**Who needs it, and why**
- Warehouse and parcel staff who lift, stoop and walk all shift, and go home with sore backs.
- The product is a powered waist exoskeleton, worn on trunk and thighs, that helps the hips to straighten.

**Help**
- 40 N m peak at each hip, and at least 15 N m continuously.
- A push of 100 N on each thigh during a lift.
- Keeps up with hip movement of 400°/s.
- Lets the wearer carry a crate of up to 30 kg without its weight on the fingers.

**Freedom and fit**
- Each hip moves 110° forward and 20° back, and each leg 25° outward.
- Fits hips 330 to 380 mm broad over work clothes; back length adjusts by at least 40 mm.
- At most 620 mm wide at the hips in its widest setting, and at most 150 mm behind the wearer's back, for narrow aisles.
- At most 5.6 kg, ready to wear.

**Power and safety**
- 36 V supply. At least 2.5 hours on a charge, at a mean draw of 35 W.
- A colleague can remove the battery with one gloved hand.
- A stop control within the wearer's reach. Any break in the stop circuit must also stop the drives.
- Without power, the hips must move freely.

**Conditions**
- Indoor work, with dust and sweat.

**Business**
- 200 a year.
- Parts and assembly at no more than €2,500 each.
- Processes and suppliers are open.

**Design reasoning**

**What 40 N m does to a person**

The drives must pull the shoulders back and push the thighs back, so I need a stiff path from vest to thigh through the hips. If the push lands 322 mm below the hip axis, 40 N m gives 40 / 0.322 = 124 N on each thigh. That covers the 100 N asked for, and 124 N becomes my load for the leg. Both hips together bend the back structure with 80 N m.

One motor pack behind the back, pulling on both thighs by cable, would slim the hips. But on a pulley of 50 mm radius each cable would carry 40 / 0.05 = 800 N, past a leg that also swings outward. I put one drive on each hip axis.

**A drive that lets go**

The hips must move freely without power, so I want a low ratio and no brake. Direct drive would need 40 / 0.289 = 138 A from a motor of 0.289 N m/A. A 50:1 reducer would let a tiny motor do the work, but the wearer would feel its rotor's inertia 2,500-fold, against 64-fold at 8:1. I choose one planetary stage with a sun of 15 teeth, planets of 45 and a ring of 105: 1 + 105/15 = 8.

- Peak: 18 A × 0.289 × 8 = 41.6 N m, or about 40 after 3 % gear loss.
- Continuous: 7.5 A × 0.289 × 8 = 17.3 N m before losses.
- Speed: 36 / 0.289 / 8 = 15.6 rad/s, or 890°/s without load.

At peak the sun carries 5.2 N m. That is 5,200 / 3.75 / 3 = 462 N at each mesh. With module 0.5, a face of 8 mm and a form factor of 0.35 the tooth root sees about 330 MPa, so sun and planets are case-hardened 16MnCr5. The ring is 42CrMo4.

A gear stage beside the motor would still fit within 620 mm, but would add up to 14 mm a side where the forearms swing. I nest it in the stator's bore instead. One four-point bearing, 50 × 66 × 8, carries the output, because the thigh pushes well inboard of the drive and tilts it. End stops sit inside the gearbox, away from fingers, 2.5° beyond the controlled range of 25° back to 130° forward.

**A frame that changes width under torque**

Each drive bolts to an arm that runs back and turns behind the waist. There the hip torque twists it. A round telescopic tube would need a key against that twist; a flat tongue in a channel takes it as a couple. The plain section of 8 × 46 mm sees 40,000 / (0.298 × 46 × 8²) = 46 MPa. Holes and the bend raise this to an estimated 101 MPa, and the neck, beside the seat milled to 6 mm for the drive, to less than the 133 or so that 5 mm would give. The 6061 yields near 275 in tension and near 160 in shear. Both figures need a load test, and fatigue from daily lifts must be worked out.

The couple in the channel is 40 N m over 40 mm, or 1 kN. PTFE liners and gibs take it, and set screws adjust the play. An index plunger locks each side at 10 mm steps over 30 mm. The clear width between the anchor screws' heads goes from 366 to 426 mm.

The arm is laser-cut, bent and then milled. One piece serves both sides, turned over. Cut from solid it would be mostly chips, which the price aim does not allow.

**Two rails instead of one bar**

A single spine bar 58 mm wide bends like two of 29, but gives the sliding back plate a base of only 58 mm against racking. Two rails measure 121 mm over their outer edges where the plate slides. Their feet stay close together, with their screws between the arms' channels. Each rail of 29 × 10 mm sees 40,000 / 392 = 102 MPa across its foot screw's hole, and about 127 just above it, where the front is grooved. I make it of 7075. The deep pockets in the back start only at 170 mm above the hips, where the moment has begun to fall. The vest's plate slides 45 mm in steps of 15.

**Legs that swing outward**

A hinge behind the hip could let the whole drive swing with the leg, but the wearer would move its mass at every step. I put the free hinge below the drive, 74 mm from the hip axis. It then carries the push as a moment: 124 N × 248 mm = 31 N m, or 1.8 kN on two bushes 17.5 mm apart. An 8 mm steel pin in steel-backed PTFE bushes takes it. Lever and link are milled 7075. At the link's end a sprung pivot lets the thigh shell tilt 25° each way.

**Soft parts and the crate**

Vest, belt, seat sling and thigh bands are laser-cut and sewn. All straps are straight lengths, and the adjustable ones are tightened by their tails. Two hooks hang from the vest's wings and go under a crate's rim. Each takes 147 N, and its 14 × 3 mm bar sees 147 × (42/4 − 25/8) / 98 = 11 MPa.

**Power, wires and stopping**

Ten 18650 cells in series give 36 V × 3 Ah = 108 Wh. In two rows they would push the pack to about 144 mm behind the back; in one flat row it ends at 125 mm. Two ribbed leaves, about 100 mm apart, release the pack to a squeeze of one hand.

The main board sits in front of the battery, and a driver board under each hip cap. One loom a side runs inside the frame, with slack for the width travel. Motor and encoder reader stay on the frame's side, so no wire crosses a hip axis.

The controller hangs at the chest. Its stop key is normally closed, so a broken lead acts like a press: the main board opens the 36 V switch and disables both drivers.

**Making 200 a year within the price**

Carbon fibre would save mass in frame and leg, but lay-up labour on several shaped pieces eats the budget. I stay with aluminium and nylon. The large frame covers, thigh shells and link sleeves are moulded, which asks for draft of 0.02 mm per mm and even walls. Smaller or intricate nylon pieces, such as the battery case, are printed in powder and need no tools. Motors, bearings, buckles, plungers, cells and screws are bought.

**Order of assembly and service**

Each drive is closed first, then screwed to its arm and given its output encoder's reader. The arms go into the cross member, and the slide plate with its gibs closes them in. Waist box, main board and looms follow, then covers, rails and back plate, legs, textiles, controller and battery. Six screws from the wearer's side free a cap and give access to the driver board.

**Check against the brief**

- Hip torque: the 40 N m peak isn't sure, as 41.6 leaves only 4 % for all losses. It must be measured, and the current raised if it falls short. About 17 continuous covers the 15 by calculation; heating is to be tested.
- Thigh push: met, 124 N available.
- Hip speed: met unloaded, 890°/s against 400; the torque left at 400°/s has to be calculated from the winding's resistance.
- Crate of 30 kg: the hook's bar is strong enough, at 11 MPa against some 45 for printed PA12; seams and printed layers are to be tested.
- Movement: met forward and back, 130° and 25°. The side hinge turns 30° outward, but sits 74 mm below the hip axis. Its link's end then moves 248 × sin 30° = 124 mm out, which is only about 23° for a leg that turns 322 mm higher up. So the 25° outward looks narrowly missed: the link's stop should open to about 33°, and a fitting must confirm it.
- Hip breadth: met at 380 mm, with 366 to 426 mm clear. At 330 mm, 18 mm a side stay open; a fitting must show whether that needs pads.
- Back length: met, 45 mm.
- Width: met, 560 mm over the hip housings at the widest setting.
- Behind the back: met, 125 mm.
- Mass: missed. I estimate 6.4 kg against 5.6, the price of leaving out carbon fibre. Question to the buyer, to be answered before release: is 6.4 kg acceptable, or may frame and leg cost more in carbon fibre, once its saving and price are worked out?
- Supply and running time: met with a new pack, 36 V and 108 / 35 = 3.1 hours; once it holds under 88 Wh, it needs replacing.
- Battery removal with one gloved hand: to be tested.
- Stop and free hips: the normally closed key meets the stop in the layout. Free hips aren't shown yet; the force to turn an unpowered hip is to be tested.
- Dust and sweat: to be tested. The bearing has lips, but the housing seams only butt; they need a gasket, which isn't in the model yet.
- Cost: not costed; before release, parts, assembly and tools for eight mouldings must be summed against €2,500. The shared arm, aluminium instead of carbon, and printing of small nylon pieces serve it.

Weak spots remain. A sideways push of 100 N at the shell gives 24.8 N m on a stop shoulder at most 8 mm from its pin, so over 3 kN; I estimate that a frame arm 5 mm thick under the drive's flange would then just reach yield beside a drive screw. A bent arm could jam the lever against the side cover and make the wearer fall. So the arm is 6 mm thick there, which brings the stress down to about (5/6)² = 69 % of yield. The room for it is taken from the drive's flange, not from the lever's clearance. Before release the arm must be tested with this push. The lever passes the side cover with only about 1 mm; if a sum of bending and tolerances uses that up, the lever must move inward. The thigh bands suit thighs of 370 to 520 mm round, and larger ones depend on the elastic's stretch. The thigh shell gives an estimated 5.7 mm at peak.

design.py (build123d, millimetres) builds the pieces and their assembly, and ends with product, the parts list, where each made piece names the folder of its shop programs. Its other words: bodies: what moves as one, the first standing still; joins: how the copies of a body hold; joints: a tree, each at 0 in the pose drawn; after: joints that move first; holds_by: the pair that keeps a setting, or hand, or load; flexible: thin and springy; stops: copies that meet at the end of a range; couples: gears, screws, belts and cables; order: each copy with the way it comes from, and how far; show: about six seconds of the product at work; stands: false if it is held, hung or bolted down; slack: loose by nature, but captive; flexes: a piece that bends as the hinge; slings: cloth or cord fast to two bodies; bends: pressed aside as the other moves; seat: steadied by a rider; yearly: how many are made in a year; spec: the ratings, loads, sizes and flows of such a product; drives: what moves each axis; tools: tool points with their payload; harnesses: wires and cables with their ends, holds and runs, cut to length. Part 1 of 4:

FILE: design.py
"""Powered waist exoskeleton: two hip drives on a U frame, a twin-rail spine with a vest, and two thigh links with shells.

Left and right are the wearer's; left is +x. Frame pieces and textiles have their origin between the hips.
Drive pieces stand on the hip axis: z runs outward from the frame's inner face, x to the rear.
Leg pieces have x down the leg and z outward.
"""

import functools
import math
from collections import namedtuple
from itertools import pairwise

from build123d import *


SIDES = LEFT, RIGHT = 1, -1
HIP_Z = 417.5
HIP_X = 203  # inner face of the frame at each hip
FLEXION = {LEFT: 24, RIGHT: 21}
ABDUCTION = {LEFT: 9, RIGHT: 7}
SHELL_TILT = {LEFT: 1, RIGHT: -21}
HIP_RANGE = (-25, 130)
ABDUCTION_RANGE = (-10, 30)
TILT_LIMIT = 25
WIDTH_TRAVEL, WIDTH_STEP = 30, 10
HEIGHT_TRAVEL, HEIGHT_STEP = 45, 15
DRAFT = 0.02  # on moulded faces, a little over one degree
PRINT_GAP, STITCH_D, STITCH_PITCH = 0.4, 1.6, 8  # play on each side of a printed fit; holes for sewing pads on
CLEAR = {2: 2.4, 2.2: 2.6, 2.5: 2.9, 2.9: 3.4, 3: 3.4, 4: 4.5, 5: 5.5}  # clearance holes
PILOT = {2.2: 1.7, 2.9: 2.3, 4.2: 3.4}  # thread-forming screws in nylon

# Planetary stage, 8:1, in the stator's bore
MODULE, SHIFT, BACKLASH = 0.5, 0.3, 0.03
SUN_TEETH, PLANET_TEETH, RING_TEETH = 15, 45, 105
RATIO = 1 + RING_TEETH / SUN_TEETH
ORBIT = MODULE * (SUN_TEETH + PLANET_TEETH) / 2
SUN_R = MODULE * (SUN_TEETH / 2 + 1 + SHIFT)
PLANET_R = MODULE * (PLANET_TEETH / 2 + 1 - SHIFT)
RING_BORE_R, SPLINE_R = 25.7, 4
PLANET_ANGLES, POST_ANGLES = (0, 120, 240), (60, 180, 300)
POST_R, POST_D, POST_THREAD = 19, 10, 9
CARRIER_FACE, POST_TOP, PLATE_TOP = 11, 20.2, 23.7
PLANET_W, PLANET_BORE_R = 8, 4.99
PLANET_Z, PLANET_PIN_D, PIN_END_D, SHIM_T = 11.6, 6, 5, 0.5
RING_KEY_R, RING_KEY_D, RING_KEY_Z = 28.9, 2.5, 13.6
RING_KEY_L, COVER_KEY_L = 5, 10  # at their longest, 1.35 under the carrier's lug and 0.15 under the cover's ceiling
RING_KEY_ANGLES, COVER_KEY_ANGLES = (180,), (-60, 60)  # the longer two key the gear cover too
GEAR_COVER_SPAN, STOP_R, STOP_TURN = (20, 24, 25), 26, 22.5  # foot, ceiling and top; the stop is half of its wall, turned so far each way for the two sides
LUG_R, LUG_ANGLE = 28.6, 20  # the carrier's lug meets the stop 2.5 degrees beyond the controller's range

# Half sections (radius, z) of the turned drive pieces
HOUSING_END = 2.3  # 0.3 short of the bearing's face, so that the retainer nips the outer ring
HOUSING_SECTION = [(33.4, HOUSING_END), (38.5, HOUSING_END), (38.98, 2.8), (38.98, 9), (55.5, 9), (55.5, 12), (47.98, 12), (47.98, 12.7), (47.7, 13), (32.5, 13), (32.5, 15),
                   (30.98, 15), (30.98, 24.5), (30.5, 25), (29.4, 25), (29, 24.6), (29, 11.5), (27.5, 11.5), (27.5, 10.5), (31.5, 10.5), (31.5, 10), (33.015, 10), (33.015, 2.7)]
RETAINER_SECTION = [(28, -0.4), (38.6, -0.4), (38.9, -0.1), (38.9, 2), (31.5, 2), (31.5, 1.5), (28, 1.5)]
RING_SECTION = [(RING_BORE_R, 11.5), (28.6, 11.5), (28.98, 12), (28.98, 20), (RING_BORE_R, 20)]
PLANET_SECTION = [(5.3, 0), (PLANET_R, 0), (PLANET_R, PLANET_W - 0.5), (PLANET_R - 1, PLANET_W), (5.3, PLANET_W), (PLANET_BORE_R, PLANET_W - 0.3), (PLANET_BORE_R, 0.3)]
PLANET_PIN_SECTION = [(0, 5), (2.2, 5), (2.51, 5.4), (2.51, CARRIER_FACE), (2.995, CARRIER_FACE), (2.995, POST_TOP), (2.495, POST_TOP), (2.495, 23.2), (2.2, 23.5), (0, 23.5)]
SUN_NOSE, SUN_END = -0.5, 30.1  # the long front journal is in its bearing before the magnets reach the stator, or the chamfered teeth the planets
SUN_SECTION = [(0, SUN_NOSE), (2.2, SUN_NOSE), (2.488, -0.2), (2.488, 11), (3.2, 11), (3.2, 11.2), (SUN_R, 11.8), (SUN_R, 21), (SPLINE_R, 21), (SPLINE_R, 26.6),
               (3.5, 26.6), (3.5, 27), (3.003, 27), (3.003, 29.8), (2.7, SUN_END), (0, SUN_END)]
CARRIER_SECTION = [(4.5, -1), (24.5, -1), (24.98, -0.5), (24.98, 1.5), (25.006, 2), (25.006, 10), (26.5, 10), (26.5, CARRIER_FACE), (24.5, CARRIER_FACE), (24.5, POST_TOP), (5.8, POST_TOP),
                   (5.8, CARRIER_FACE), (5.515, 10.7), (5.515, 6), (4.5, 6)]  # the lever seats on its end face; bearing seat k5
PLATE_R = 23.5
PLATE_SECTION = [(8, POST_TOP), (LUG_R, POST_TOP), (LUG_R, PLATE_TOP), (8, PLATE_TOP)]
GEAR_COVER_SECTION = [(7.15, 24), (STOP_R, 24), (STOP_R, 20), (28.6, 20), (28.98, 20.4), (28.98, 25), (7.45, 25), (7.15, 24.7)]  # a gap seal of 0.15 round the rotor's hub
ROTOR_SECTION = [(3.3, 21), (6.7, 21), (7, 21.3), (7, 25.4), (27.4, 25.4), (29.3, 27.3), (45.1, 27.3), (45.38, 27.6), (45.38, 29), (47, 29), (47, 29.8), (43, 29.8), (42, 28.8), (28.8, 28.8),
                 (26.7, 26.7), (3.3, 26.7)]
COVER_SECTION = [(48.3, 12), (55.5, 12), (55.5, 14.5), (49.3, 14.5), (49.3, 30.8), (48.5, 31.6), (33, 31.6), (33, 34.4), (24, 34.4), (24, 32.8), (4.4, 32.8), (4.4, 30.3),
                 (5.005, 30.3), (5.005, 27.5), (5.3, 27.2), (48, 27.2), (48, 12.3)]
FLANGE_Z, FLANGE_TOP, COVER_FLANGE_TOP = 9, 12, 14.5
COVER_ROOF, COVER_TOP, COVER_BORE_R, COVER_BOSS_R = 30.4, 31.6, 48, 9
RETAINER_Z, RETAINER_SEAT, BEARING_Z = -0.4, 0.8, 2
OUTPUT_BEARING = (50, 66, 8)
FRONT_BEARING, FRONT_BEARING_Z = (5, 11, 5), 6  # 685
REAR_BEARING, REAR_BEARING_Z = (6, 10, 3), 27  # MR106; it floats in the motor cover
MAGNET_D, MAGNET_T, MAGNET_SEAT = 4, 3, 1  # the magnet sits in a pocket in the shaft's end, 1.1 under the chip
ENCODER_RING, BEARING_SEAL = (50, 55, 2.8), (56.84, 59.2, 0.8)
STATOR_SLOTS, ROTOR_POLES = 36, 42
STATOR_BORE_R, STATOR_R, STACK = 31, 44, (15, 25)
LEAD_WAY = (35, 16, 10)  # groove for the stator's leads: from this radius, width, floor
LEAD_BLOCK_R = 60
ROTOR_WEB, ROTOR_WINDOW_R, ROTOR_WINDOW_D, ROTOR_WINDOW_ANGLES = (25.4, 26.7), 16.5, 11, range(0, 360, 60)
BOLT_R, BOLT_ANGLES = 44.5, (45, 90, 135, 180, 225, 270, 315)
RIM_R, COVER_ANGLES, CAP_ANGLES = 52.5, (30, 90, 148, 212, 270, 330), (130, 165, 195, 230)
RETAINER_R, RETAINER_ANGLES = 35.9, (30, 90, 150, 210, 270, 330)
OUTPUT_R, OUTPUT_ANGLES = 19.5, (30, 90, 150, 210, 270, 330)
DOWEL_R, DOWEL_ANGLES, DOWEL_D, DOWEL_FLOOR = 11, (90, 270), 4, 7  # blind, so that no grease leaves through the hollow pins
READER_W, READER_HOLES = 13, [(35.7, -4), (35.7, 4)]
BOARD_T = 1.6
DRIVER_Z, DRIVER_R, DRIVER_REAR, DRIVER_EDGE = 34.4, 34, 37, 27
DRIVER_HOLE_R, DRIVER_ANGLES, MOTOR_SOCKET = 29, (70, 140, 220, 290), (39, -12)

# Hip lever, thigh link and sleeve
LEVER_IN, LEVER_OUT, LEVER_HUB_R, LEVER_W = -9, -1, 27, 38
LEVER_SEAT, LEVER_SEAM = -7.5, 56  # a flush cover hides the screws on the wearer's side, down to a seam above the fork
HINGE_X, HINGE_Z, HINGE_D = 74, 11, 8
FORK_DEPTH, FORK_W, FORK_RELIEF_D, LEVER_RECESS = 9, 26.2, 8, 3
FORK_RELIEFS = [(HINGE_X - FORK_DEPTH + 2.7, side * (FORK_W / 2 - 2.7)) for side in SIDES]
LEVER_SIDE = [(-30, LEVER_IN), (62, LEVER_IN, 12), (91, 16, 8), (77, 29, 8), (60.5, 19.5, 5), (59.5, LEVER_OUT, 7), (-30, LEVER_OUT)]  # cranked clear of the side cover's rim; the fork's floor is the link's stop
LINK_L, LINK_W, LINK_T = 248, 24, 11
EYE_R, SHOULDER = 8, (3.5, 8)  # each flat shoulder meets the fork's floor between these distances from the pin
DIMPLE_D, DIMPLE_DEPTH, DIMPLE_PITCH, CHEEK_ANGLE = 2, 0.5, 3, 40
LINK_POCKETS, LINK_POCKET_W, LINK_POCKET_DEPTH = [(26, 86), (104, 178), (196, 224)], 16, 8.5
SLEEVE_SCREWS = [(95, 0), (187, 0)]
SLEEVE_W, SLEEVE_WALL = 29.4, 2.2
SLEEVE_SIDE = [(63.8, 3.5), (160, 3.5, 10), (176, -4, 10), (237, -4, 2), (241, 2, 2), (264, 2), (263.7, 12, 4), (248, 24, 10), (168, 22, 40), (128, 14, 40), (67, 13.5, 2), (64, 10)]
SLEEVE_ROOM = [(65.8, -6), (261.8, -6), (261.4, 10.9, 2), (247.3, 21.8, 8), (168.2, 19.8, 38), (128.2, 11.8, 42), (66.2, 11.3, 3)]
SLEEVE_WINDOW = (222, 16.5, 20, 5)
PIVOT_D, PIVOT_STOP_R, TILT_PIN_D, TRACK_DEPTH = 14, 14, 5, 3.5
THRUST_T, SPRING_H, SPRING_COUNT = 1.5, 0.8, 3  # disc springs in series: 3.45 free, 2.4 fitted and 1.5 solid
SPRING_SEAT = LINK_T / 2 + THRUST_T
PIVOT_END = SPRING_SEAT + SPRING_COUNT * SPRING_H
PIVOT_SECTION = [(0, -14), (18.6, -14), (19, -13.6), (19, -7.4), (18.6, -7), (11.5, -7), (11, -6.5), (6.98, -6.5, 1), (6.98, 6.2), (6.6, 6.6), (4.98, 6.6), (4.98, 9), (4.6, PIVOT_END), (0, PIVOT_END)]
PIVOT_BOLT_R, PIVOT_ANGLES = 14, (45, 135, 225, 315)
HINGE_PIN_SECTION = [(0, -20.5), (4.6, -20.5), (5, -20.1), (5, -19), (3.98, -19), (3.98, 21), (3.5, 21.5), (0, 21.5)]
HINGE_CENTRE = (3, 1.5)  # the hole in the pin's head: diameter, depth
HINGE_GROOVE = (19.1, 0.8, 6)  # for DIN 6799: from, width, diameter

# Thigh shell: its outer face runs from the rear tip by (length, turn)
SHELL_START, SHELL_COURSE = (-8, 32), [(82, 0), (75, 93), (50, 0), (54, 16)]
SHELL_H, SHELL_T, SHELL_END_R, SHELL_RIM = 98, 9, 36, 4
CELL_PITCH, CELL_RIB, CELL_DEPTH, CELLS_FROM = 22, 1.8, 5, 115
SHELL_WALL, CELL_COLUMNS = 3, 8  # the side is drawn sideways, as far as the middle of the first column of cells, and the rest forward
KEEPER_SLOTS, CATCH_SLOT, SLOT_H = [(76, 12), (104, 4)], (230, 4), 52  # run and width; the wide one has large round ends, where the moment is greatest
SIDE_RIB, PIVOT_SEAT_D = 2.2, 38.4  # ribs nearly as high as the rim carry the thigh's 7.7 N m from the pivot's seat past both keeper slots
SIDE_RIBS = [((12, 17), (12, 45)), ((-12, 17), (-12, 46)), ((12, 27.6), (-75, 27.6)), ((-12, 33.8), (-75, 33.8)), ((-12, 40), (-75, 40)), ((-19, 6), (-39, 14))]  # (y, z), each way from the middle

# Waist frame
ARM_T, ARM_H, ARM_Y, ARM_Z, ARM_END, ARM_BEND = 8, 46, 131.6, 3, 29, 40  # 40 N m twists this section with 46 MPa
ARM_RING_R, ARM_BORE, ARM_RING_T, ARM_NECK_END = 50, 78, 6, 86
ARM_SEAT_R, ARM_RUN_OUT_R = 56, 10  # milled thinner only under the drive's flange; the seat runs out in a radius into the neck
ARM_LEAD_SLOT = (74, 9)
ARM_RELIEF, ARM_RELIEF_DEPTH = (10, 22, 4.5), 1.5  # under the stator's lead block
EAR_X, EAR_Z, EAR_PITCH = 146, 28, 12  # the screws of cover and clip stand on ears, outside the twisted section
ARM_REAR_HOLES = [(EAR_X + EAR_PITCH / 2, side * EAR_Z) for side in SIDES]
ARM_CLIP_HOLES = [(EAR_X - EAR_PITCH / 2, side * EAR_Z) for side in SIDES]
ANCHOR_Y, ANCHOR_Z, ANCHOR_PITCH = 68, 18, 14
ANCHOR_HOLES = [(ANCHOR_Y - side * ANCHOR_PITCH / 2, ANCHOR_Z) for side in SIDES]
SPACER_D, SPACER_L, ANCHOR_T = 8, 18, 3  # steel spacers carry belt and sling through the cover and clear of the lever
FLAT_BAR, SLING_BAR, BELT_BAR = 6, 42, 23  # width of the bars that webbing is looped round, and how far they lie below the screws
INDEX_X, INDEX_Z, INDEX_D, WIDTH_STOP_X, WIDTH_STOP_D = 66, 15, 4.8, 66, 4  # holes and stop slot stay inside the channel at every width
MEMBER_L, MEMBER_H, MEMBER_Y, MEMBER_FLOOR, MEMBER_WEB, MEMBER_BACK = 210, 64, 131, 140.1, 142, 144
MEMBER_POCKET = [(0, -27), (6, -27, 4.5), (6, 3, 2), (22, 3, 4.5), (22, 19, 4.5), (13, 19, 2), (13, 27, 4.5), (0, 27)]
MEMBER_RELIEFS = [(45, 0, 24, 32, 6)]
SLIDE_PLAY, GIB_PLAY = 0.1, 0.05  # over the tongue's milled edges, and under the gibs as they are set
LINER_L, LINER_W, LINER_T = 46, 6, 0.5
GIB_X, GIB_Z, GIB_L, GIB_W, GIB_T, GIB_SEAT = 81, 19.5, 42, 7, 1.5, 129.6
GIB_Y, YOKE_Y, YOKE_XS = ARM_Y - GIB_PLAY - GIB_T, 124, (65, 97)  # the tongue lies under both pairs of gib screws at every width
GIB_SCREWS = [(side * x, z) for side in SIDES for x in YOKE_XS for z in (-GIB_Z, GIB_Z)]
PLATE_WAIST = [(0, -44), (57, -44), (57, -13, 3), (88, -13, 8), (88, 13, 8), (57, 13, 3), (57, 44), (0, 44)]  # milled thin between the yokes
PLATE_WINDOWS = [(-60, 0, 40, 18), (0, 0, 26, 44), (60, 0, 40, 18)]
PLATE_SCREWS = [(side * x, z) for side in SIDES for x in (42, *YOKE_XS) for z in (-28, 28)]
RAIL_SCREWS = [(20.5, 26), (20.5, -16)]
LUMBAR_SCREWS = [(20.5, 8), (20.5, -31)]
BOX_SCREWS = [(side * 12, z) for side in SIDES for z in (-3, -27)]

# Frame housing, one row a section: run along the inner face, depth, bottom, top at the inner face, top at the crest, height of the crown
FRAME_Y, FRAME_CORNER, FRAME_END = 115, 30, 37
HOUSING_ROWS = [(0, 47, -58, 57.5, 58, 52), (7, 47, -57.8, 57.3, 57.8, 51.5), (15, 47, -56.7, 56.5, 57, 50), (28, 47, -51.4, 53.5, 54, 45), (42, 46.5, -43, 50.3, 51, 39),
                (56, 46, -41, 48, 49, 36), (70, 45, -43.5, 46.5, 48.5, 36), (82, 44, -47, 45.5, 49, 36), (92, 43.5, -48.5, 44.5, 50, 35), (100, 43.5, -49.5, 44, 51.5, 34),
                (108, 44.5, -51, 43.5, 54.5, 32), (116, 46, -53, 43, 58, 29), (124, 48, -55, 43, 61.5, 26), (134, 50, -57, 43, 65.5, 24), (147, 51.5, -58, 44, 70, 22),
                (163, 52, -58, 46, 74.5, 21), (182, 52, -58, 49, 78.5, 20), (203, 52, -58, 52, 81.5, 20), (225, 52, -58, 54, 83, 20), (248, 52, -58, 55, 84, 20), (274, 52, -58, 55.5, 84, 20)]
SKIN_T, FACE_T, EDGE_R = 1.5, 1.8, 10
CAP_X, SEAM_X, SEAM_Y, SIDE_END = 227, 224, 145, FRAME_Y - FRAME_CORNER  # the mouldings part along the crest
CAP_FOOT = 9
HOUSING_SCREWS = [(67, 44.5), (122, 39.5), (169, 36.5), (67, -48), (166, -48)]
CAP_TAIL_SCREWS = [(78, 36.5), (78, -36.5)]
LOOM_Y, LOOM_Z, LOOM_TIE_X = 155, -33, 43
LEAD_ENTRY, GROMMET_HOLE = (-10, 162), 6.4
COVER_HOLES, COVER_HOLE_D = [(46, 36), (60, 34)], 4
SIDE_SCREWS = [(ANCHOR_Y + ANCHOR_PITCH / 2, -ANCHOR_Z)]  # in a thread that takes the anchor when the arm is turned over
STRAP_BAR = (146, 109.5, 40)
STRAP_BAR_D, STRAP_BAR_L, STRAP_LUG_X = 3, 28, 12.3

# Spine
RAIL_Y, RAIL_T, RAIL_W = 119, 10, 29
RAIL_LINE = [(20.5, -39), (20.5, 97), (52, 148), (52, 236), (46, 300), (46, 455)]
RAIL_BEND, RAIL_COUNTERBORE = 36, 3
GROOVE_AT, GROOVE_W, GROOVE_DEPTH, GROOVE_SPAN = 3, 2.4, 1.5, (42, 330)
TRUSS_AT, TRUSS_H, TRUSS_PITCH, TRUSS_DEPTH = 9.4, 8.4, 8, 2
RAIL_POCKETS = [(170, 266, 16, 5), (282, 332, 21, 6), (340, 434, 21, RAIL_T)]  # from, to, width and depth; solid lower down, where the moment is greatest
FOOT_MARK = (36, 18, 0.6)  # the bone-shaped recess under the grooves: height, length and depth
BRIDGE_T, BRIDGE_W, BRIDGE_SPAN = 3, 92, (246, 455)
BRIDGE_SCREWS = [(39, 274), (39, 442)]
LEAD_CLIP_HOLE = (43, 160)
LATCH_Z, HEIGHT_STOP_X = 372, -18
SLIDER_SPAN, SLIDER_W, SLIDER_BACK, BACK_PLATE_TOP = (345, 405), 132, 138, 501
LEAD_D, LEAD_GUIDE, LEAD_GUIDE_SPAN = 4.2, (14, 121), (490, 548)
LEAD_WAYS, BRIDGE_CLIP_HOLE = [(-23, 136, 100), (-53, 133, 235), (-30, 195, 400)], (-28, 312)
LEAD_KEEPERS = [(112, 596), (146, 658), (150, 800)]  # in the vest's flat cut
CLIP_BORE, CLIP_EYE = 4.8, (8, 0, 3.4)

# Waist box and battery
BOX_W, BOX_H, BOX_MID, BOX_R, WALL = 208, 88, -54, 10, 2
BOX_Y, DOCK_Y, PACK_Y, PACK_SEAM, PACK_BACK = 169, 196, 198.5, 220, 223
LEAF_L, LEAF_TIP, LEAF_T, LEAF_GAP, LEAF_Y = 38, 6, 3, 3.2, 201.5  # a squeeze of 8 N frees the pack; its leaves meet the case at 0.7 % strain
TOOTH_W, TOOTH_REACH, TOOTH_Y, TOOTH_PLAY = 8, 1.5, 206, 0.3
GUIDE_H, GUIDE_T, GRIP_RIBS = 11, 2.6, (213, 217, 221)  # the guides take the pack 4 before the blades do
HOOD_SCREWS = [(0, BOX_MID + side * (BOX_H / 2 + 3.1)) for side in SIDES]
NECK_W, NECK_SPAN = 66, (-52, -20)
CORNER_SCREWS = [(side * 98.5, BOX_MID + z) for side in SIDES for z in (-32, 32)]
MAIN_W, MAIN_H, MAIN_Y, MAIN_Z = 160, 45, 175.5, BOX_MID - 18
MAIN_HOLES = [(-75, -18), (75, -18), (-75, 18), (75, 18), (-36, 18), (36, 18)]
SENSOR_PORT_X = 20
CONTACT_X, CONTACT_Z, CONTACT_W, CONTACT_H = -62, BOX_MID + 33, 22, 9
DOCK_CONTACT_L, PACK_CONTACT_L = 10, 13
CELL_D, CELL_L, CELL_STEP, CELL_COUNT = 18.6, 65, 18.8, 10  # 18650, at its largest diameter
CELL_Y, CELL_Z = 210, BOX_MID - 41.5
BUTTON_H, CELL_RING = 1.2, (9, 18, 0.3)  # fish paper covers the can's shoulder round each plus button
SHELF_UNDER, SHELF_TOP, SHELF_EDGE = 0.6, 2.6, 216.3  # the shelf parts the cells' links from the protection board and its strips; heights from the cells' tops
PROTECTION_X, PROTECTION_L, PROTECTION_T, PROTECTION_RIBS = 25, 110, 1.2, (-16, 75)
STRIP_W, STRIP_T, STRIP_TAB = 8, 0.3, 6
TAP_Y, TAP_SOCKET = 7.5, (36, 0, 7.6)  # each link's sense wire leaves its lug between two cells; the mouth of their socket on the protection board
CONTACT_POSTS = [(CONTACT_X + side * 6, CONTACT_Z) for side in SIDES]  # they take the plugging force behind each contact

# Hand controller
HAND_W, HAND_D, HAND_H, HAND_SEAM = 29, 32, 90, -4
KEYS_Z, KEY_D = (27, 3, -24), 11
HAND_SCREWS = [(-6, 15), (0, -36)]
HAND_LEAD, HAND_BAR = (0, 5), (HAND_W / 2 + 3, 4, -14)

# Textiles
WEB_T, BAND_T = 1, 1.5
VEST_Y, VEST_T, BINDING_W, BINDING_T, CUSHION_T = 108, 3, 8, 0.4, 10
VEST_EDGE = [(0, 305), (52, 305, 70), (104, 362, 110), (114, 490, 300), (150, 585, 200), (160, 640, 100), (164, 790, 300), (116, 962, 22), (91, 956)]
VEST_NECK = [(91, 956), (65, 949, 22), (114, 786, 250), (111, 650, 150), (97, 588, 150), (60, 520, 70), (0, 520)]
WING_FOLDS = {LEFT: [((124, 607), 118, 110, 14), ((135, 675), 67, 109, 29)], RIGHT: [((120, 586), 117, 110, 14), ((134, 654), 66, 109, 29)]}
CUSHION_EDGE = [(0, 315), (48, 315, 60), (94, 366, 100), (104, 491, 100), (112, 516, 10), (78, 530, 10), (52, 512, 30), (29, 507, 8), (29, 402, 20), (0, 402)]
LUMBAR_W, LUMBAR_H, LUMBAR_T, LUMBAR_MID, LUMBAR_Y = 272, 92, 12, -17, 110
LUMBAR_PLATE_T, KEEPER_X, KEEPER_SPAN = 3, 92, 58
LUMBAR_WING_AT, LUMBAR_WING_L, LUMBAR_WING_COURSE = (LUMBAR_W / 2, -23), 74, [(38, 0, 45, 24), 2]
PAD_T, PAD_H, PAD_FOAM, PAD_GAP = 1.5, 116, 6, 1.1
SLING_EDGE = [(-122, 61, 6), (-55, 42, 200), (55, 42, 200), (122, 61, 6), (130, 0, 60), (118, -48, 10), (60, -61, 200), (-60, -61, 200), (-118, -48, 10), (-130, 0, 60)]
SLING_FLAT, SLING_TURN, MESH_PITCH, MESH_THREAD = 96, 14, 8, 1.5
SLING_END_MESH = (105, -14, 24)  # the mesh shows again beyond this x, between the laps of tab and strap
SLING_AT, SLING_LEAN = (16, 42, -232), 5
PAD_SPAN, PAD_FLARE, CATCH_AT = (-156, 200), {LEFT: (0, -48), RIGHT: (16, 54)}, 156
TAB_HEADING, BUCKLE_L, LOCK_PITCH = {LEFT: -20, RIGHT: 175}, 54.2, 11
BAIL_Y, BAIL_D = 22, 2
LATCH_X, PULL_BAR = -41, (-46, 14)  # from the bar that the thigh band turns round
CATCH_BAR_D, CATCH_BAR_Z, CATCH_EYE = 2.8, 2.6, (17.5, 39)  # the catch hangs on three bars: its strap's, and one at each end for the keepers on the pad
PAD_KEEPER_W, PAD_KEEPER_LAP, PAD_KEEPER_LAND = 44, 18, 0.52  # its front end meets the pad that share of the way round the pad's fold
BAND_W, UPPER_BAND_W, BAND_RIB, BAND_SLITS, BAND_FAN = 80, 50, 9, 147, 11
STRAP_W, BELT_W, TETHER_W, HANGER_W = 25, 38, 20, 12
HOOK_BAR, HOOK_GROOVE = 14, 1  # width of the load hook's bar inside its hanger's loop, and depth of the grooves in its shank

# Every strap is a straight length of webbing, the same on both sides. The running ones double back through a ladder lock, and are tightened by their tails.
SHOULDER_TAB_L, SHOULDER_L = 145, 570  # wing to frame from 110 to 560
BELT_TAB_L, BELT_L = 204, 400  # lug to lug from 520 to 1050
SLING_HANGER_L, SLING_STRAP_L, SLING_TAB_L, TETHER_L = 155, 175, 75, 130
HOOK_STRAP_L, HOOK_HANGER_L = 400, 556
CHEST_TAB_L, CHEST_L = 80, 220
BAND_L, UPPER_BAND_L, BAND_TAIL, BAND_TAB_L = 248, 189, 30, 28  # up to 150 more is drawn through the hook's eye: thighs from 370 to 520 round, with the elastic slack
CATCH_STRAP_L, CATCH_KEEPER_L, PULL_TAB_L, CONTROLLER_HANGER_L = 158, 38, 62, 175

# How they hang: (run, skew, turn) for each fold, with its radius where that is not half the width, or (run, loop) round a bar, and a last run
LOOP_R, CRISP = 2.1, 1.6
ROUND = [(0, 0, 230, LOOP_R), (2.4, 0, -50, CRISP)]
FLAT, HOOK_LOOP = ([(0, 0, 180, LOOP_R), (bar, 0, 50, CRISP), (2.6, 0, -50, CRISP)] for bar in (FLAT_BAR, HOOK_BAR))
WEAVE = [(0, 0, -50, CRISP), (2.5, 0, 50, CRISP), (3, 0, 50, CRISP), (2.5, 0, -50, CRISP)]  # under a slider's middle bar
BELT_SWING = {LEFT: 21, RIGHT: 14}
HOOK_STRAP_AT, WING_KEEPER_AT, CHEST_AT, SHOULDER_AT = -125, -145, -76, -30  # from the wing's tip
CHEST_HEADING, SHOULDER_HEADING, WING_MIDDLE = -56, 18, 4
SHOULDER_TAB_COURSE = [(36, 0, -4), (54, ROUND), 20]
SLING_TAB_COURSE = [(6, 0, 31), (23, ROUND), 15]
CHEST_TAB_COURSE = [(14, 0, 8), (25, ROUND), 14]
LIFTER_COURSE = [(66, 0, 180, 8), (8, 0, 180, 6), (6, 0, 180, 4), 4]
THROUGH_SLOT = [(2.3, 0, 100, CRISP), (7, 0, 80, CRISP)]
SHOULDER_COURSE = {LEFT: [(89, 9, -23), (26, 59, 42), (23, 56, 41), (55, 7, -15), (42, ROUND), 26],
                   RIGHT: [(44, -58, 9), (32, 45, -22), (35, -49, 42), (44, 48, -11), (45, ROUND), 26]}
SHOULDER_TAIL = {LEFT: [(25, 58, -78), (59, -58, -28), (24, 26, 55)], RIGHT: [(11, 11, -49), (13, -39, 79), (89, -7, -21)]}
CHEST_COURSE = [(47, 24, 16), (14, 57, -64), (3, 57, -58), (57, ROUND), (8, 0, -25), 18]
HOOK_STRAP_COURSE = {LEFT: [(19, 50, 36), (12, 32, -19), (75, -55, -21), (41, 58, 21), (72, -56, -13), (70, ROUND), 20],
                     RIGHT: [(3, 0, 68, 8), (10, -29, -86, 8), (49, 66, -61, 8), (109, 57, -2, 8), (42, 22, 5, 8), (37, -24, -15, 8), (30, ROUND), 20]}
HOOK_HANGER_COURSE = {LEFT: [(154, HOOK_LOOP), 24], RIGHT: [(54, 59, -39), (44, -57, 35), (40, 54, -30), (35, -50, 35), (50, 18, -44), (23, -12, -30), (98, HOOK_LOOP), 24]}
HOOK_HANGER_TAIL = {LEFT: [(96, 0, -180, 3), (82, 0, -180, 2.3), (80, 0, -180, CRISP)], RIGHT: [(18, 36, -35, 6), (13, -4, -14, 6), (19, 50, 28, 6)]}
BELT_TAB_COURSE = {LEFT: [(34, 25, 35, 10), (29, -42, -32, 10), (4, -43, -29, 10), (3, -43, -24, 10), (43, ROUND), 20],
                   RIGHT: [(25, 0, -15, 10), (8, -15, 38, 10), (19, 30, -65, 10), (22, -23, 56, 10), (33, ROUND), 20]}
BELT_COURSE = {LEFT: [(30, WEAVE), (18, 20, 72, 10), (17, -20, -109, 10), (43, 60, -62, 10), (31, 51, -34, 10), (50, -13, -12, 10), (49, ROUND), 20],
               RIGHT: [(70, WEAVE), (79, ROUND), 20]}
BELT_TAIL = {LEFT: [], RIGHT: [(105, 0, -230, LOOP_R), (2.4, 0, 50, CRISP)]}
SLING_HANGER_COURSE = {LEFT: [(27, 4, -7, 8), (17, -46, 29, 8), (3, -46, 31, 8), (35, ROUND), 16], RIGHT: [(43, 48, 27, 8), (4, 48, 28, 8), (36, ROUND), 16]}
SLING_STRAP_COURSE = {LEFT: [(13, 5, -11, 8), (14, -38, 44, 8), (18, 14, -47, 8), 32], RIGHT: [(15, 2, -5), (20, 54, 28), (31, -29, -34), 31]}
SLING_STRAP_TAIL = {LEFT: [(10, -8, -24), (34, 12, 20)], RIGHT: [(10, 4, -5), (4, 1, -3)]}
TETHER_COURSE = {LEFT: [(16, 0, -20), (4, -6, -47), (8, 23, 36), 18], RIGHT: [(16, 0, 23), (8, -23, -21), (11, 19, -41), 21]}
TETHER_TAIL = {LEFT: [(8, 0, -5), (8, 2, 28)], RIGHT: [(9, 4, -21), (8, -9, 3)]}
EYE_LOOP_R = 2.8
DOUBLED = [(0, 0, 180, EYE_LOOP_R), (FLAT_BAR, 0, 30, 2.4), (0.9, 0, -30, 2.4)]  # round the thigh hook's bar, and down on to the tail's tab
BAND_COURSE = {LEFT: [(8, 3, -77, 6), (163, DOUBLED), BAND_TAIL], RIGHT: [(2, 1, -111, 6), (47, -32, 34, 6), (115, DOUBLED), BAND_TAIL]}
CATCH_COURSE = {LEFT: [(39, 0, 19, 4), (6, 0, 18, 4), (5, 0, 19, 4), (37.5, ROUND), 15], RIGHT: [(22, -13, 32, 6), (19, -16, -34, 6), (3, -17, -44, 6), (24, ROUND), 14]}
CONTROLLER_COURSE = [(55, 54, -36), (6, 41, -26), (9, -6, -22), (24, -8, 54), 15]


# ---- Sketch and feature tools

WAYS = {"x": Vector(1, 0, 0), "y": Vector(0, 1, 0), "z": Vector(0, 0, 1)}


def across(axis, at):
    """The sketch plane square to an axis: (y, z) for x, (x, z) for y, (x, y) for z."""
    return {"x": Plane.YZ.offset(at), "y": Plane.XZ.offset(-at), "z": Plane.XY.offset(at)}[axis]


def polar(radius, angles):
    return [(radius * math.cos(math.radians(a)), radius * math.sin(math.radians(a))) for a in angles]


def both(points):
    return [(side * p[0], *p[1:]) for side in SIDES for p in points]


def whole(half):
    """A symmetric outline from its half, which starts and ends on the middle line."""
    return half[1:-1] + [(-p[0], *p[1:]) for p in half[-2:0:-1]]


def outline(corners):
    """A face through corners (x, y) or (x, y, radius)."""
    spots, turns = [Vector(c[0], c[1]) for c in corners], []
    for k, (here, corner) in enumerate(zip(spots, corners)):
        back, on = (spots[k - 1] - here).normalized(), (spots[(k + 1) % len(spots)] - here).normalized()
        if len(corner) > 2:
            half = math.radians(back.get_angle(on)) / 2
            reach = corner[2] / math.tan(half)
            turns.append((here + back * reach, here + (back + on).normalized() * corner[2] * (1 / math.sin(half) - 1), here + on * reach))
        else:
            turns.append((here,))
    edges = []
    for turn, following in zip(turns, turns[1:] + turns[:1]):
        if len(turn) == 3:
            edges.append(Edge.make_three_point_arc(*turn))
        if (following[0] - turn[-1]).length > 1e-6:
            edges.append(Edge.make_line(turn[-1], following[0]))
    face = Face(Wire(edges))
    return face if face.normal_at().Z > 0 else -face


def oblong(x, y, w, h, r=0):
    return outline([(x + i * w / 2, y + j * h / 2, r)[:3 if r else 2] for i, j in ((-1, -1), (1, -1), (1, 1), (-1, 1))])


def disc(d, x=0, y=0):
    return Pos(x, y) * Face(Wire.make_circle(d / 2))


def hexagon(flats, x=0, y=0, turn=0):
    return Pos(x, y) * outline(polar(flats / math.sqrt(3), range(turn, turn + 360, 60)))


def prism(faces, start, end, axis="z", mode=Mode.ADD):
    """Extrudes sketch faces along an axis, from start to end."""
    faces = faces if isinstance(faces, list) else faces.faces()
    extrude([across(axis, min(start, end)) * f for f in faces], amount=abs(end - start), dir=WAYS[axis], mode=mode)


def pocket(faces, start, end, axis="z"):
    prism(faces, start, end, axis, Mode.SUBTRACT)


def bosses(places, d, start, end, axis="z"):
    prism([disc(d, *p) for p in places], start, end, axis)


def holes(places, d, start, end, axis="z"):
    pocket([disc(d, *p) for p in places], start, end, axis)


def blind_holes(places, d, face, floor, axis="z"):
    """Each ends in its drill's point."""
    holes(places, d, face, floor, axis)
    add([Solid.make_cone(d / 2, 0, 0.3 * d, Plane(across(axis, floor).from_local_coords(p), z_dir=WAYS[axis] * (floor - face))) for p in places], mode=Mode.SUBTRACT)


def tapered(first, last, start, end, axis="z", mode=Mode.ADD):
    """A drafted wall from one sketch face at start to another at end."""
    loft([across(axis, start) * first, across(axis, end) * last], ruled=True, mode=mode)


def cones(places, d, start, end, axis="z", mode=Mode.ADD):
    """Drafted bosses or cored holes, d across at their end and wider at their start."""
    length, way = abs(end - start), WAYS[axis] * (end - start)
    add([Solid.make_cone(d / 2 + DRAFT * length, d / 2, length, Plane(across(axis, start).from_local_coords(p), z_dir=way)) for p in places], mode=mode)


def countersinks(places, screw, face, inward, axis="z"):
    """Seats for ISO 10642 heads."""
    r = 1.12 * screw
    add([Solid.make_cone(r, screw / 2, r - screw / 2, Plane(across(axis, face).from_local_coords(p), z_dir=WAYS[axis] * inward)) for p in places], mode=Mode.SUBTRACT)


def turned(section, mode=Mode.ADD):
    """Revolves a half section about z."""
    revolve(Plane.XZ * outline(section), Axis.Z, mode=mode)


def mirrored(piece):
    with BuildPart() as other:
        mirror(piece, Plane.YZ)
    return other.part


def tooth_points(teeth, shift, root, tip, backlash):
    """Six points a tooth on 20 degree involute flanks; the first tooth points along x."""
    pitch, pressure = MODULE * teeth / 2, math.radians(20)
    base = pitch * math.cos(pressure)
    half = (MODULE * (math.pi / 2 + 2 * shift * math.tan(pressure)) - backlash) / (2 * pitch) + math.tan(pressure) - pressure
    flank = [(r, half - math.tan(a := math.acos(min(base / r, 1))) + a) for r in (root, (root + tip) / 2, tip)]
    tooth = [(r, -a) for r, a in flank] + flank[::-1]
    return [[polar(r, [360 * k / teeth + math.degrees(a)])[0] for r, a in tooth] for k in range(teeth)]


def gear_face(teeth):
    edges = []
    for tooth, following in zip(teeth, teeth[1:] + teeth[:1]):
        edges += [Edge.make_three_point_arc(*tooth[:3]), Edge.make_line(*tooth[2:4]), Edge.make_three_point_arc(*tooth[3:]), Edge.make_line(tooth[5], following[0])]
    return Face(Wire(edges))


SUN_PROFILE = tooth_points(SUN_TEETH, SHIFT, SUN_R - 2.25 * MODULE, SUN_R + 0.02, BACKLASH)
PLANET_PROFILE = tooth_points(PLANET_TEETH, -SHIFT, PLANET_R - 2.25 * MODULE, PLANET_R + 0.02, BACKLASH)
RING_GAPS = tooth_points(RING_TEETH, -SHIFT, RING_BORE_R + 0.02, ORBIT + PLANET_R + 0.25 * MODULE, -BACKLASH)
SPLINE_GAPS = tooth_points(SUN_TEETH, SHIFT, 3.4, SPLINE_R + 0.05, 0)


# ---- Cloth: a flat cut whose panels turn over round folds

Fold = namedtuple("Fold", "at way angle radius reach")  # where it starts in the flat, the way across it, degrees, mid radius, half its length
Cloth = namedtuple("Cloth", "flat thick place chains")  # each chain of folds leads away from the panel that lies at place


def fold_at(at, heading, angle, radius, reach):
    return Fold(Vector(at), Vector(polar(1, [heading])[0]), angle, radius, reach)


def allowance(fold):
    return fold.radius * abs(math.radians(fold.angle))


def crease(fold, share):
    """The two ends of a line along the fold, that share of the way across it."""
    middle, along = fold.at + fold.way * allowance(fold) * share, fold.way.cross(WAYS["z"])
    return middle - along * fold.reach, middle + along * fold.reach


def folding(fold, share=1):
    centre = fold.at + WAYS["z"] * math.copysign(fold.radius, fold.angle)
    return Pos(centre) * Location((0, 0, 0), fold.way.cross(WAYS["z"]), fold.angle * share) * Pos(-centre - fold.way * allowance(fold) * share)


def beyond(place, folds):
    """Where the flat lies past these folds."""
    for fold in folds:
        place = place * folding(fold)
    return place


def spot(place, *point):
    return (place * Pos(*point)).position


def fold_strip(fold):
    return Face(Wire.make_polygon([*crease(fold, 0), *crease(fold, 1)[::-1]]))


def panels(cloth):
    """The flat's faces between the folds, each with its place."""
    strips = [fold_strip(fold) for chain in cloth.chains for fold in chain]
    ends = [(Edge.make_line(*crease(fold, 1)), beyond(cloth.place, chain[:k + 1])) for chain in cloth.chains for k, fold in enumerate(chain)]
    for panel in (cloth.flat.cut(*strips) if strips else cloth.flat).faces():
        yield panel, next((place for line, place in ends if panel.outer_wire().distance_to(line) < 1e-4), cloth.place)


def layer(cloth, flat, thick, side):
    """Another cut that lies on one face of a cloth and follows its folds."""
    lift, chains = side * (cloth.thick + thick) / 2, []
    for chain in cloth.chains:
        chains.append([])
        gained = Vector()
        for fold in chain:
            chains[-1].append(fold._replace(at=fold.at + gained, radius=fold.radius - math.copysign(1, fold.angle) * lift))
            gained += fold.way * (allowance(chains[-1][-1]) - allowance(fold))
    return Cloth(flat, thick, cloth.place * Pos(0, 0, lift), chains)


def draped(cloth, core=None):
    """The solid of a cloth as it hangs; a binding leaves room for the core that it is folded over."""
    def hollow(shape):
        return shape - Solid.extrude(Pos(0, 0, -core.thick / 2) * core.flat, (0, 0, core.thick)) if core else shape

    up = WAYS["z"] * (cloth.thick / 2)
    solids = [place * hollow(Solid.extrude(Pos(-up) * panel, up * 2)).solid() for panel, place in panels(cloth)]
    for chain in cloth.chains:
        place = cloth.place
        for fold in chain:
            along, steps = fold.way.cross(WAYS["z"]), 2 + int(abs(fold.angle) / 15 + allowance(fold) / 15)
            for zone in (cloth.flat & fold_strip(fold)).faces():
                sections = []
                for share in (k / steps for k in range(steps + 1)):
                    level = allowance(fold) * share
                    tips = [Vector(v) for v in (zone if share in (0, 1) else zone & Edge.make_line(*crease(fold, share))).vertices()]
                    tips = sorted((p for p in tips if abs((p - fold.at).dot(fold.way) - level) < 1e-4), key=along.dot)
                    section = hollow(Face(Wire.make_polygon([tips[0] - up, tips[-1] - up, tips[-1] + up, tips[0] + up])))
                    sections.append(place * folding(fold, share) * section.wire())
                solids.append(Solid.make_loft(sections))
            place = place * folding(fold)
    with BuildPart() as piece:
        add(solids[0].fuse(*solids[1:], glue=True, tol=1e-4) if solids[1:] else solids[0])
    return piece.part


def folded(course, way, width):
    """The folds of a course along x or against it, and the length that it takes."""
    folds, run = [], 0
    for step in course:
        straight, *bend = step if isinstance(step, tuple) else (step, [])
        run += straight
        for between, skew, turn, *radius in bend[0] if len(bend) == 1 else [(0, *bend)]:
            folds.append(fold_at((way * (run + between), 0), 90 - way * (90 - skew), turn, *radius or [width / 2], 3 * width))
            run += between + allowance(folds[-1]) / math.cos(math.radians(skew))
    return folds, run


def webbing(start, width, length, course, back=(), thick=WEB_T):
    """A straight strip that follows a course along a frame's x axis. The rest of its length lies behind the frame, as a seam's lap or a free tail."""
    (ahead, run), (behind, _) = folded(course, 1, width), folded(back, -1, width)
    return Cloth(oblong(run - length / 2, 0, length, width), thick, start, [ahead, behind])


def looped(bar, loop, width, length, course, tail=()):
    """Webbing that leaves a bar along its frame's x axis; its other end turns round the bar and lies on it."""
    return webbing(bar * Pos(0, 0, -LOOP_R), width, length, course, [*loop, *tail])


def on_strap(strap, run):
    return beyond(strap.place, [fold for fold in strap.chains[0] if fold.at.X < run]) * Pos(run, 0)


def bar_in(strap, radius=LOOP_R):
    """The frame of the bar in a strap's far loop; its x points back along the strap."""
    return on_strap(strap, next(fold.at.X for fold in strap.chains[0] if fold.radius == radius)) * Pos(0, 0, radius) * Rot(0, 0, 180)


def through(corners):
    """The course of crisp folds from the first of these points to the last; they lie in the strap's xz plane."""
    legs = [b - a for a, b in pairwise(corners)]
    turns = [a.get_signed_angle(b, -WAYS["y"]) for a, b in pairwise(legs)]
    backs = [0, *(CRISP * math.tan(math.radians(abs(turn) / 2)) for turn in turns), 0]
    runs = [leg.length - sum(ends) for leg, ends in zip(legs, pairwise(backs))]
    return [(run, 0, turn, CRISP) for run, turn in zip(runs, turns)] + runs[-1:]


def slider_on(strap):
    """The frame halfway along the weave with which a strap's course begins."""
    first, *_, last = strap.chains[0][:len(WEAVE)]
    return on_strap(strap, (first.at.X + last.at.X + allowance(last)) / 2)


# ---- Hip drive

def lead_way():
    return oblong(LEAD_WAY[0] + 15, 0, 30, LEAD_WAY[1], 3.5)


def reader_gap():
    return oblong(RETAINER_R - 2, 0, 24, READER_W + 1)


def ring_keyways():
    return [disc(RING_KEY_D + 0.06, *place) for place in polar(RING_KEY_R, RING_KEY_ANGLES + COVER_KEY_ANGLES)]


def make_drive_housing():
    with BuildPart() as housing:
        turned(HOUSING_SECTION)
        pocket(lead_way(), LEAD_WAY[2], STACK[0])
        pocket(ring_keyways(), RING_KEY_Z, STACK[1])
        holes(polar(BOLT_R, BOLT_ANGLES), 4, FLANGE_Z, STACK[0])
        holes(polar(RIM_R, COVER_ANGLES), 2.5, FLANGE_Z, FLANGE_TOP)
        holes(polar(RIM_R, CAP_ANGLES), CLEAR[2.2], FLANGE_Z, FLANGE_TOP)
        holes(polar(RETAINER_R, RETAINER_ANGLES), 2.5, BEARING_Z, STACK[0])
        holes(READER_HOLES, 2, BEARING_Z, STACK[0])
    return housing.part


def make_bearing_retainer():
    with BuildPart() as retainer:
        turned(RETAINER_SECTION)
        pocket(reader_gap(), RETAINER_Z, BEARING_Z)
        holes(polar(RETAINER_R, RETAINER_ANGLES), CLEAR[2.5], RETAINER_Z, BEARING_Z)
        holes(polar(RETAINER_R, RETAINER_ANGLES), 5, RETAINER_Z, RETAINER_SEAT)
    return retainer.part


def make_ring_gear():
    with BuildPart() as ring:
        turned(RING_SECTION)
        pocket(gear_face(RING_GAPS), CARRIER_FACE, POST_TOP)
        pocket(ring_keyways(), RING_KEY_Z, POST_TOP)
    return ring.part


def make_planet_gear():
    with BuildPart() as planet:
        turned(PLANET_SECTION)
        prism(gear_face(PLANET_PROFILE), -1, 9, mode=Mode.INTERSECT)
    return planet.part


def make_planet_pin():
    """The needles' inner race; its shoulders are shut in between the carrier and its plate."""
    with BuildPart() as pin:
        turned(PLANET_PIN_SECTION)
    return pin.part

def make_sun_shaft():
    """The teeth run on, topped, as the rotor hub's spline."""
    with BuildPart() as sun:
        turned(SUN_SECTION)
        prism(gear_face(SUN_PROFILE), SUN_NOSE - 1, SUN_END + 1, mode=Mode.INTERSECT)
        blind_holes([(0, 0)], MAGNET_D + 0.1, SUN_END, SUN_END - MAGNET_SEAT)
    return sun.part


def make_planet_carrier():
    with BuildPart() as carrier:
        turned(CARRIER_SECTION)
        holes([(0, 0)], 60, CARRIER_FACE, POST_TOP)
        bosses(polar(POST_R, POST_ANGLES), POST_D, CARRIER_FACE, POST_TOP)
        holes(polar(POST_R, POST_ANGLES), 3, POST_TOP - POST_THREAD, POST_TOP)
        holes(polar(ORBIT, PLANET_ANGLES), PIN_END_D, LEVER_OUT, CARRIER_FACE)
        holes(polar(OUTPUT_R, OUTPUT_ANGLES), 5, LEVER_OUT, CARRIER_FACE)
        holes(polar(DOWEL_R, DOWEL_ANGLES), DOWEL_D, LEVER_OUT, DOWEL_FLOOR)
    return carrier.part


def make_carrier_plate():
    """Its lug, beside the first post, is the moving half of the hip's end stop."""
    with BuildPart() as plate:
        turned(PLATE_SECTION)
        with BuildSketch(Plane.XY.offset(POST_TOP)) as plan:
            Circle(PLATE_R)
            add(outline([(0, 0), *polar(2 * LUG_R, [POST_ANGLES[0] + side * LUG_ANGLE / 2 for side in SIDES])]))
            fillet([v for v in plan.vertices() if 0 < v.Y < PLATE_R], 2.2)
        extrude(amount=PLATE_TOP - POST_TOP, mode=Mode.INTERSECT)
        holes(polar(ORBIT, PLANET_ANGLES), PIN_END_D, POST_TOP, PLATE_TOP)
        holes(polar(POST_R, POST_ANGLES), CLEAR[3], POST_TOP, PLATE_TOP)
        countersinks(polar(POST_R, POST_ANGLES), 3, PLATE_TOP, -1)
    return plate.part


def lug_way():
    return oblong(-20, 0, 40, 72, 4) - disc(2 * STOP_R - 8)


def cover_keyways():
    return [disc(RING_KEY_D + 0.06, *place) for place in polar(RING_KEY_R, [a + side * STOP_TURN for side in SIDES for a in COVER_KEY_ANGLES])]


def make_gear_cover():
    """Keeps the grease from the motor; the ends of its half wall stop the hip, out of reach of fingers."""
    with BuildPart() as cover:
        turned(GEAR_COVER_SECTION)
        pocket(lug_way(), *GEAR_COVER_SPAN[:2])
        pocket(cover_keyways(), *GEAR_COVER_SPAN[:2])
    return cover.part


def make_rotor_hub():
    with BuildPart() as hub:
        turned(ROTOR_SECTION)
        pocket(gear_face(SPLINE_GAPS), POST_TOP, COVER_ROOF)
        holes(polar(ROTOR_WINDOW_R, ROTOR_WINDOW_ANGLES), ROTOR_WINDOW_D, POST_TOP, COVER_ROOF)
    return hub.part


def make_motor_cover():
    with BuildPart() as cover:
        turned(COVER_SECTION)
        pocket(disc(2 * COVER_BORE_R - 0.6) - disc(2 * COVER_BOSS_R), STACK[1], COVER_ROOF)
        pocket(disc(2 * DRIVER_R) - disc(2 * COVER_BOSS_R), COVER_TOP, DRIVER_Z)
        bosses(polar(DRIVER_HOLE_R, DRIVER_ANGLES), 6, COVER_TOP, DRIVER_Z)
        holes(polar(DRIVER_HOLE_R, DRIVER_ANGLES), 2.5, COVER_ROOF, DRIVER_Z)
        holes(polar(RIM_R, COVER_ANGLES), CLEAR[2.5], FLANGE_TOP, COVER_FLANGE_TOP)
        holes(polar(RIM_R, CAP_ANGLES), CLEAR[2.2], FLANGE_TOP, COVER_FLANGE_TOP)
    return cover.part


DRIVER_OUTLINE = [(DRIVER_REAR, -DRIVER_EDGE, 2), (DRIVER_REAR, DRIVER_EDGE, 2), (18, DRIVER_R, 20), (-DRIVER_R, DRIVER_R, DRIVER_R), (-DRIVER_R, -DRIVER_R, DRIVER_R), (18, -DRIVER_R, 20)]


def make_driver_board():
    with BuildPart() as board:
        prism(outline(DRIVER_OUTLINE), 0, BOARD_T)
        holes(polar(DRIVER_HOLE_R, DRIVER_ANGLES), 2.7, 0, BOARD_T)
    return board.part


def make_stator():
    """Wound stack with a flat lead carrier that passes under the rotor."""
    low, high = STACK
    slots = [Rot(0, 0, 360 * k / STATOR_SLOTS) for k in range(STATOR_SLOTS)]
    with BuildPart() as stator:
        prism(disc(2 * STATOR_BORE_R + 5) - disc(2 * STATOR_BORE_R), low, high)
        tooth = outline([(33, -1.3), (42.8, -1.3), (42.8, -3), (STATOR_R - 0.1, -3), (STATOR_R - 0.1, 3), (42.8, 3), (42.8, 1.3), (33, 1.3)])
        prism([turn * tooth for turn in slots], low, high)
        prism([turn * outline([(34, -2.7), (42.5, -3.4), (42.5, 3.4), (34, 2.7)]) for turn in slots], low - 1.5, high + 1.5)
        prism(oblong(40, 0, 4, 5), LEAD_WAY[2] + 1, low)
        prism(oblong(LEAD_BLOCK_R - 11, 0, 22, 14), LEAD_WAY[2] + 0.1, FLANGE_TOP - 0.1)
        prism(oblong(LEAD_BLOCK_R, 0, 6, 18, 1), LEAD_WAY[2] + 0.1, FLANGE_TOP + 1)
    return stator.part


def make_magnet_ring():
    with BuildPart() as ring:
        prism(disc(94) - disc(90.8), STACK[0] - 0.5, 29)
        prism([Rot(0, 0, 360 * k / ROTOR_POLES) * oblong(STATOR_R + 1, 0, 1.2, 5.4) for k in range(ROTOR_POLES)], *STACK)
    return ring.part


def make_encoder_reader():
    with BuildPart() as reader:
        prism(oblong(36.2, 0, 16, READER_W, 1), RETAINER_Z, BEARING_Z)
        prism(oblong(38.7, 0, 11, READER_W, 1), BEARING_Z, HOUSING_END)
        prism(oblong(42, 0, 4.4, 8), BEARING_Z, FLANGE_Z - 2)
        holes(READER_HOLES, CLEAR[2], RETAINER_Z, HOUSING_END)
        holes(READER_HOLES, 4.1, RETAINER_Z, BEARING_Z - 0.7)
    return reader.part


def make_ring(bore, outside, width):
    """Washers, seals, spacers and other plain rings."""
    with BuildPart() as ring:
        prism(disc(outside) - disc(bore), 0, width)
    return ring.part


def make_bearing_ring(bore, outside, width, outer):
    """One ring of a shielded bearing; the outer one carries the balls and shields."""
    section = outside - bore
    return make_ring(bore + 0.38 * section, outside, width) if outer else make_ring(bore, bore + 0.32 * section, width)


def make_bearing_race(bore, outside, width, outer, ball):
    pitch, gap = (bore + outside) / 2, 0.15 * (outside - bore)
    with BuildPart() as ring:
        prism(disc(outside) - disc(pitch + gap) if outer else disc(pitch - gap) - disc(bore), 0, width)
        chamfer(ring.edges().filter_by(GeomType.CIRCLE), 0.25)
        with Locations((0, 0, width / 2)):
            Torus(pitch / 2, ball / 2 + 0.05, mode=Mode.SUBTRACT)
    return ring.part


def make_bearing_balls(bore, outside, width, ball, count):
    pitch = (bore + outside) / 2
    with BuildPart() as balls:
        prism(disc(pitch + 1.4) - disc(pitch - 1.4), width / 2 - 0.8, width / 2 + 2.4)
        with Locations((0, 0, width / 2)), PolarLocations(pitch / 2, count):
            Sphere(ball / 2)
    return balls.part


def make_needle_bearing():
    """HK0608."""
    with BuildPart() as bearing:
        turned([(3.3, 0), (5, 0, 0.4), (5, 8, 0.4), (3.3, 8), (3.3, 7.5), (4.4, 7.5), (4.4, 0.5), (3.3, 0.5)])
        bosses(polar(3.76, range(0, 360, 30)), 1.5, 1, 7)
    return bearing.part


# ---- Leg

def lever_fork():
    return oblong(HINGE_X - FORK_DEPTH + 20, 0, 40, FORK_W)


def lever_plan():
    with BuildSketch(mode=Mode.PRIVATE) as plan:
        Circle(LEVER_HUB_R)
        Rectangle(100, LEVER_W, align=(Align.MIN, Align.CENTER))
        fillet(plan.vertices().filter_by_position(Axis.X, 1, LEVER_HUB_R), 8)
    return plan.face()


def lever_seat():
    return oblong(LEVER_SEAM - 45, 0, 90, 2 * LEVER_HUB_R + 4, 7)


def lever_recess():
    return oblong(41, 0, 26, 24, 7)


def cheek_dimples():
    """Staggered rows on the fork's cheeks, clear of the pin's head."""
    cheek = Pos(HINGE_X, HINGE_Z) * Rot(0, 0, CHEEK_ANGLE)
    rows = [((i + j % 2 / 2) * DIMPLE_PITCH, j * DIMPLE_PITCH) for j in range(-1, 4) for i in range(-2, 5 - j % 2)]
    return [tuple(spot(cheek, *at))[:2] for at in rows if math.hypot(*at) > 6.2]


def make_hip_lever():
    with BuildPart() as lever:
        prism(lever_plan(), LEVER_IN, LEVER_IN + 40)
        prism(outline(LEVER_SIDE), -40, 40, "y", Mode.INTERSECT)
        pocket(lever_fork(), LEVER_IN, 40)
        holes(FORK_RELIEFS, FORK_RELIEF_D, LEVER_IN, 40)
        holes([(HINGE_X, HINGE_Z)], HINGE_D, -LEVER_W, LEVER_W, "y")
        holes(polar(OUTPUT_R, OUTPUT_ANGLES), CLEAR[5], LEVER_IN, LEVER_OUT)
        pocket(lever_seat(), LEVER_IN, LEVER_SEAT)
        countersinks(polar(OUTPUT_R, OUTPUT_ANGLES), 5, LEVER_SEAT, 1)
        holes(polar(DOWEL_R, DOWEL_ANGLES), DOWEL_D, LEVER_IN, LEVER_OUT)
        pocket(lever_recess(), LEVER_IN, LEVER_IN + LEVER_RECESS)
        for side in SIDES:
            blind_holes(cheek_dimples(), DIMPLE_D, side * LEVER_W / 2, side * (LEVER_W / 2 - DIMPLE_DEPTH), "y")
    return lever.part


def make_lever_cover():
    """A rim on its back locates it in the lever's recess."""
    with BuildPart() as cover:
        prism(lever_plan() & Pos(-PRINT_GAP, 0) * lever_seat(), LEVER_IN, LEVER_SEAT)
        outer, inner = (lever_recess().outer_wire().offset_2d(-by) for by in (PRINT_GAP / 2, 1.6))
        prism(Face(outer, [inner]), LEVER_SEAT, LEVER_IN + LEVER_RECESS - PRINT_GAP)
    return cover.part


def shoulder(limit):
    """Both ends of the flat that lies on the fork's floor at that abduction."""
    return [tuple(spot(Rot(0, 0, -limit), -FORK_DEPTH, math.copysign(reach, limit)))[:2] for reach in SHOULDER]


def link_pockets():
    return [oblong((a + b) / 2, 0, b - a, LINK_POCKET_W, 5) for a, b in LINK_POCKETS]


def tilt_track():
    with BuildSketch(mode=Mode.PRIVATE) as track:
        with BuildLine(mode=Mode.PRIVATE):
            arc = CenterArc((LINK_L, 0), PIVOT_STOP_R, 180 - TILT_LIMIT, 2 * TILT_LIMIT)
        SlotArc(arc, TILT_PIN_D + 0.3)
    return track.face()


def make_thigh_link():
    half, end = LINK_T / 2, LINK_L + LINK_W / 2
    lower, upper = (shoulder(limit) for limit in ABDUCTION_RANGE)
    side = [(-EYE_R - 0.3, 1.5), *lower, (10, -half, 7), (end, -half), (end, half), (11, half, 7), *upper[::-1]]
    with BuildPart() as link:
        prism(outline(side), -LINK_W / 2, LINK_W / 2, "y")
        holes([(0, 0)], HINGE_D + 2, -LINK_W, LINK_W, "y")
        pocket(link_pockets(), -half, LINK_POCKET_DEPTH - half)
        holes([(LINK_L, 0)], PIVOT_D + 2, -half, half)
        holes(SLEEVE_SCREWS, 3, -half, half)
        pocket(tilt_track(), -half, TRACK_DEPTH - half)
    return link.part


def sleeve_body(side, width):
    with BuildPart() as body:
        prism(outline(side), -width, width, "y")
        prism(outline([(-width / 2, -10), (width / 2, -10), (width / 2 - 20 * DRAFT, 25), (20 * DRAFT - width / 2, 25)]), 0, 2 * LINK_L, "x", Mode.INTERSECT)
    return body.part
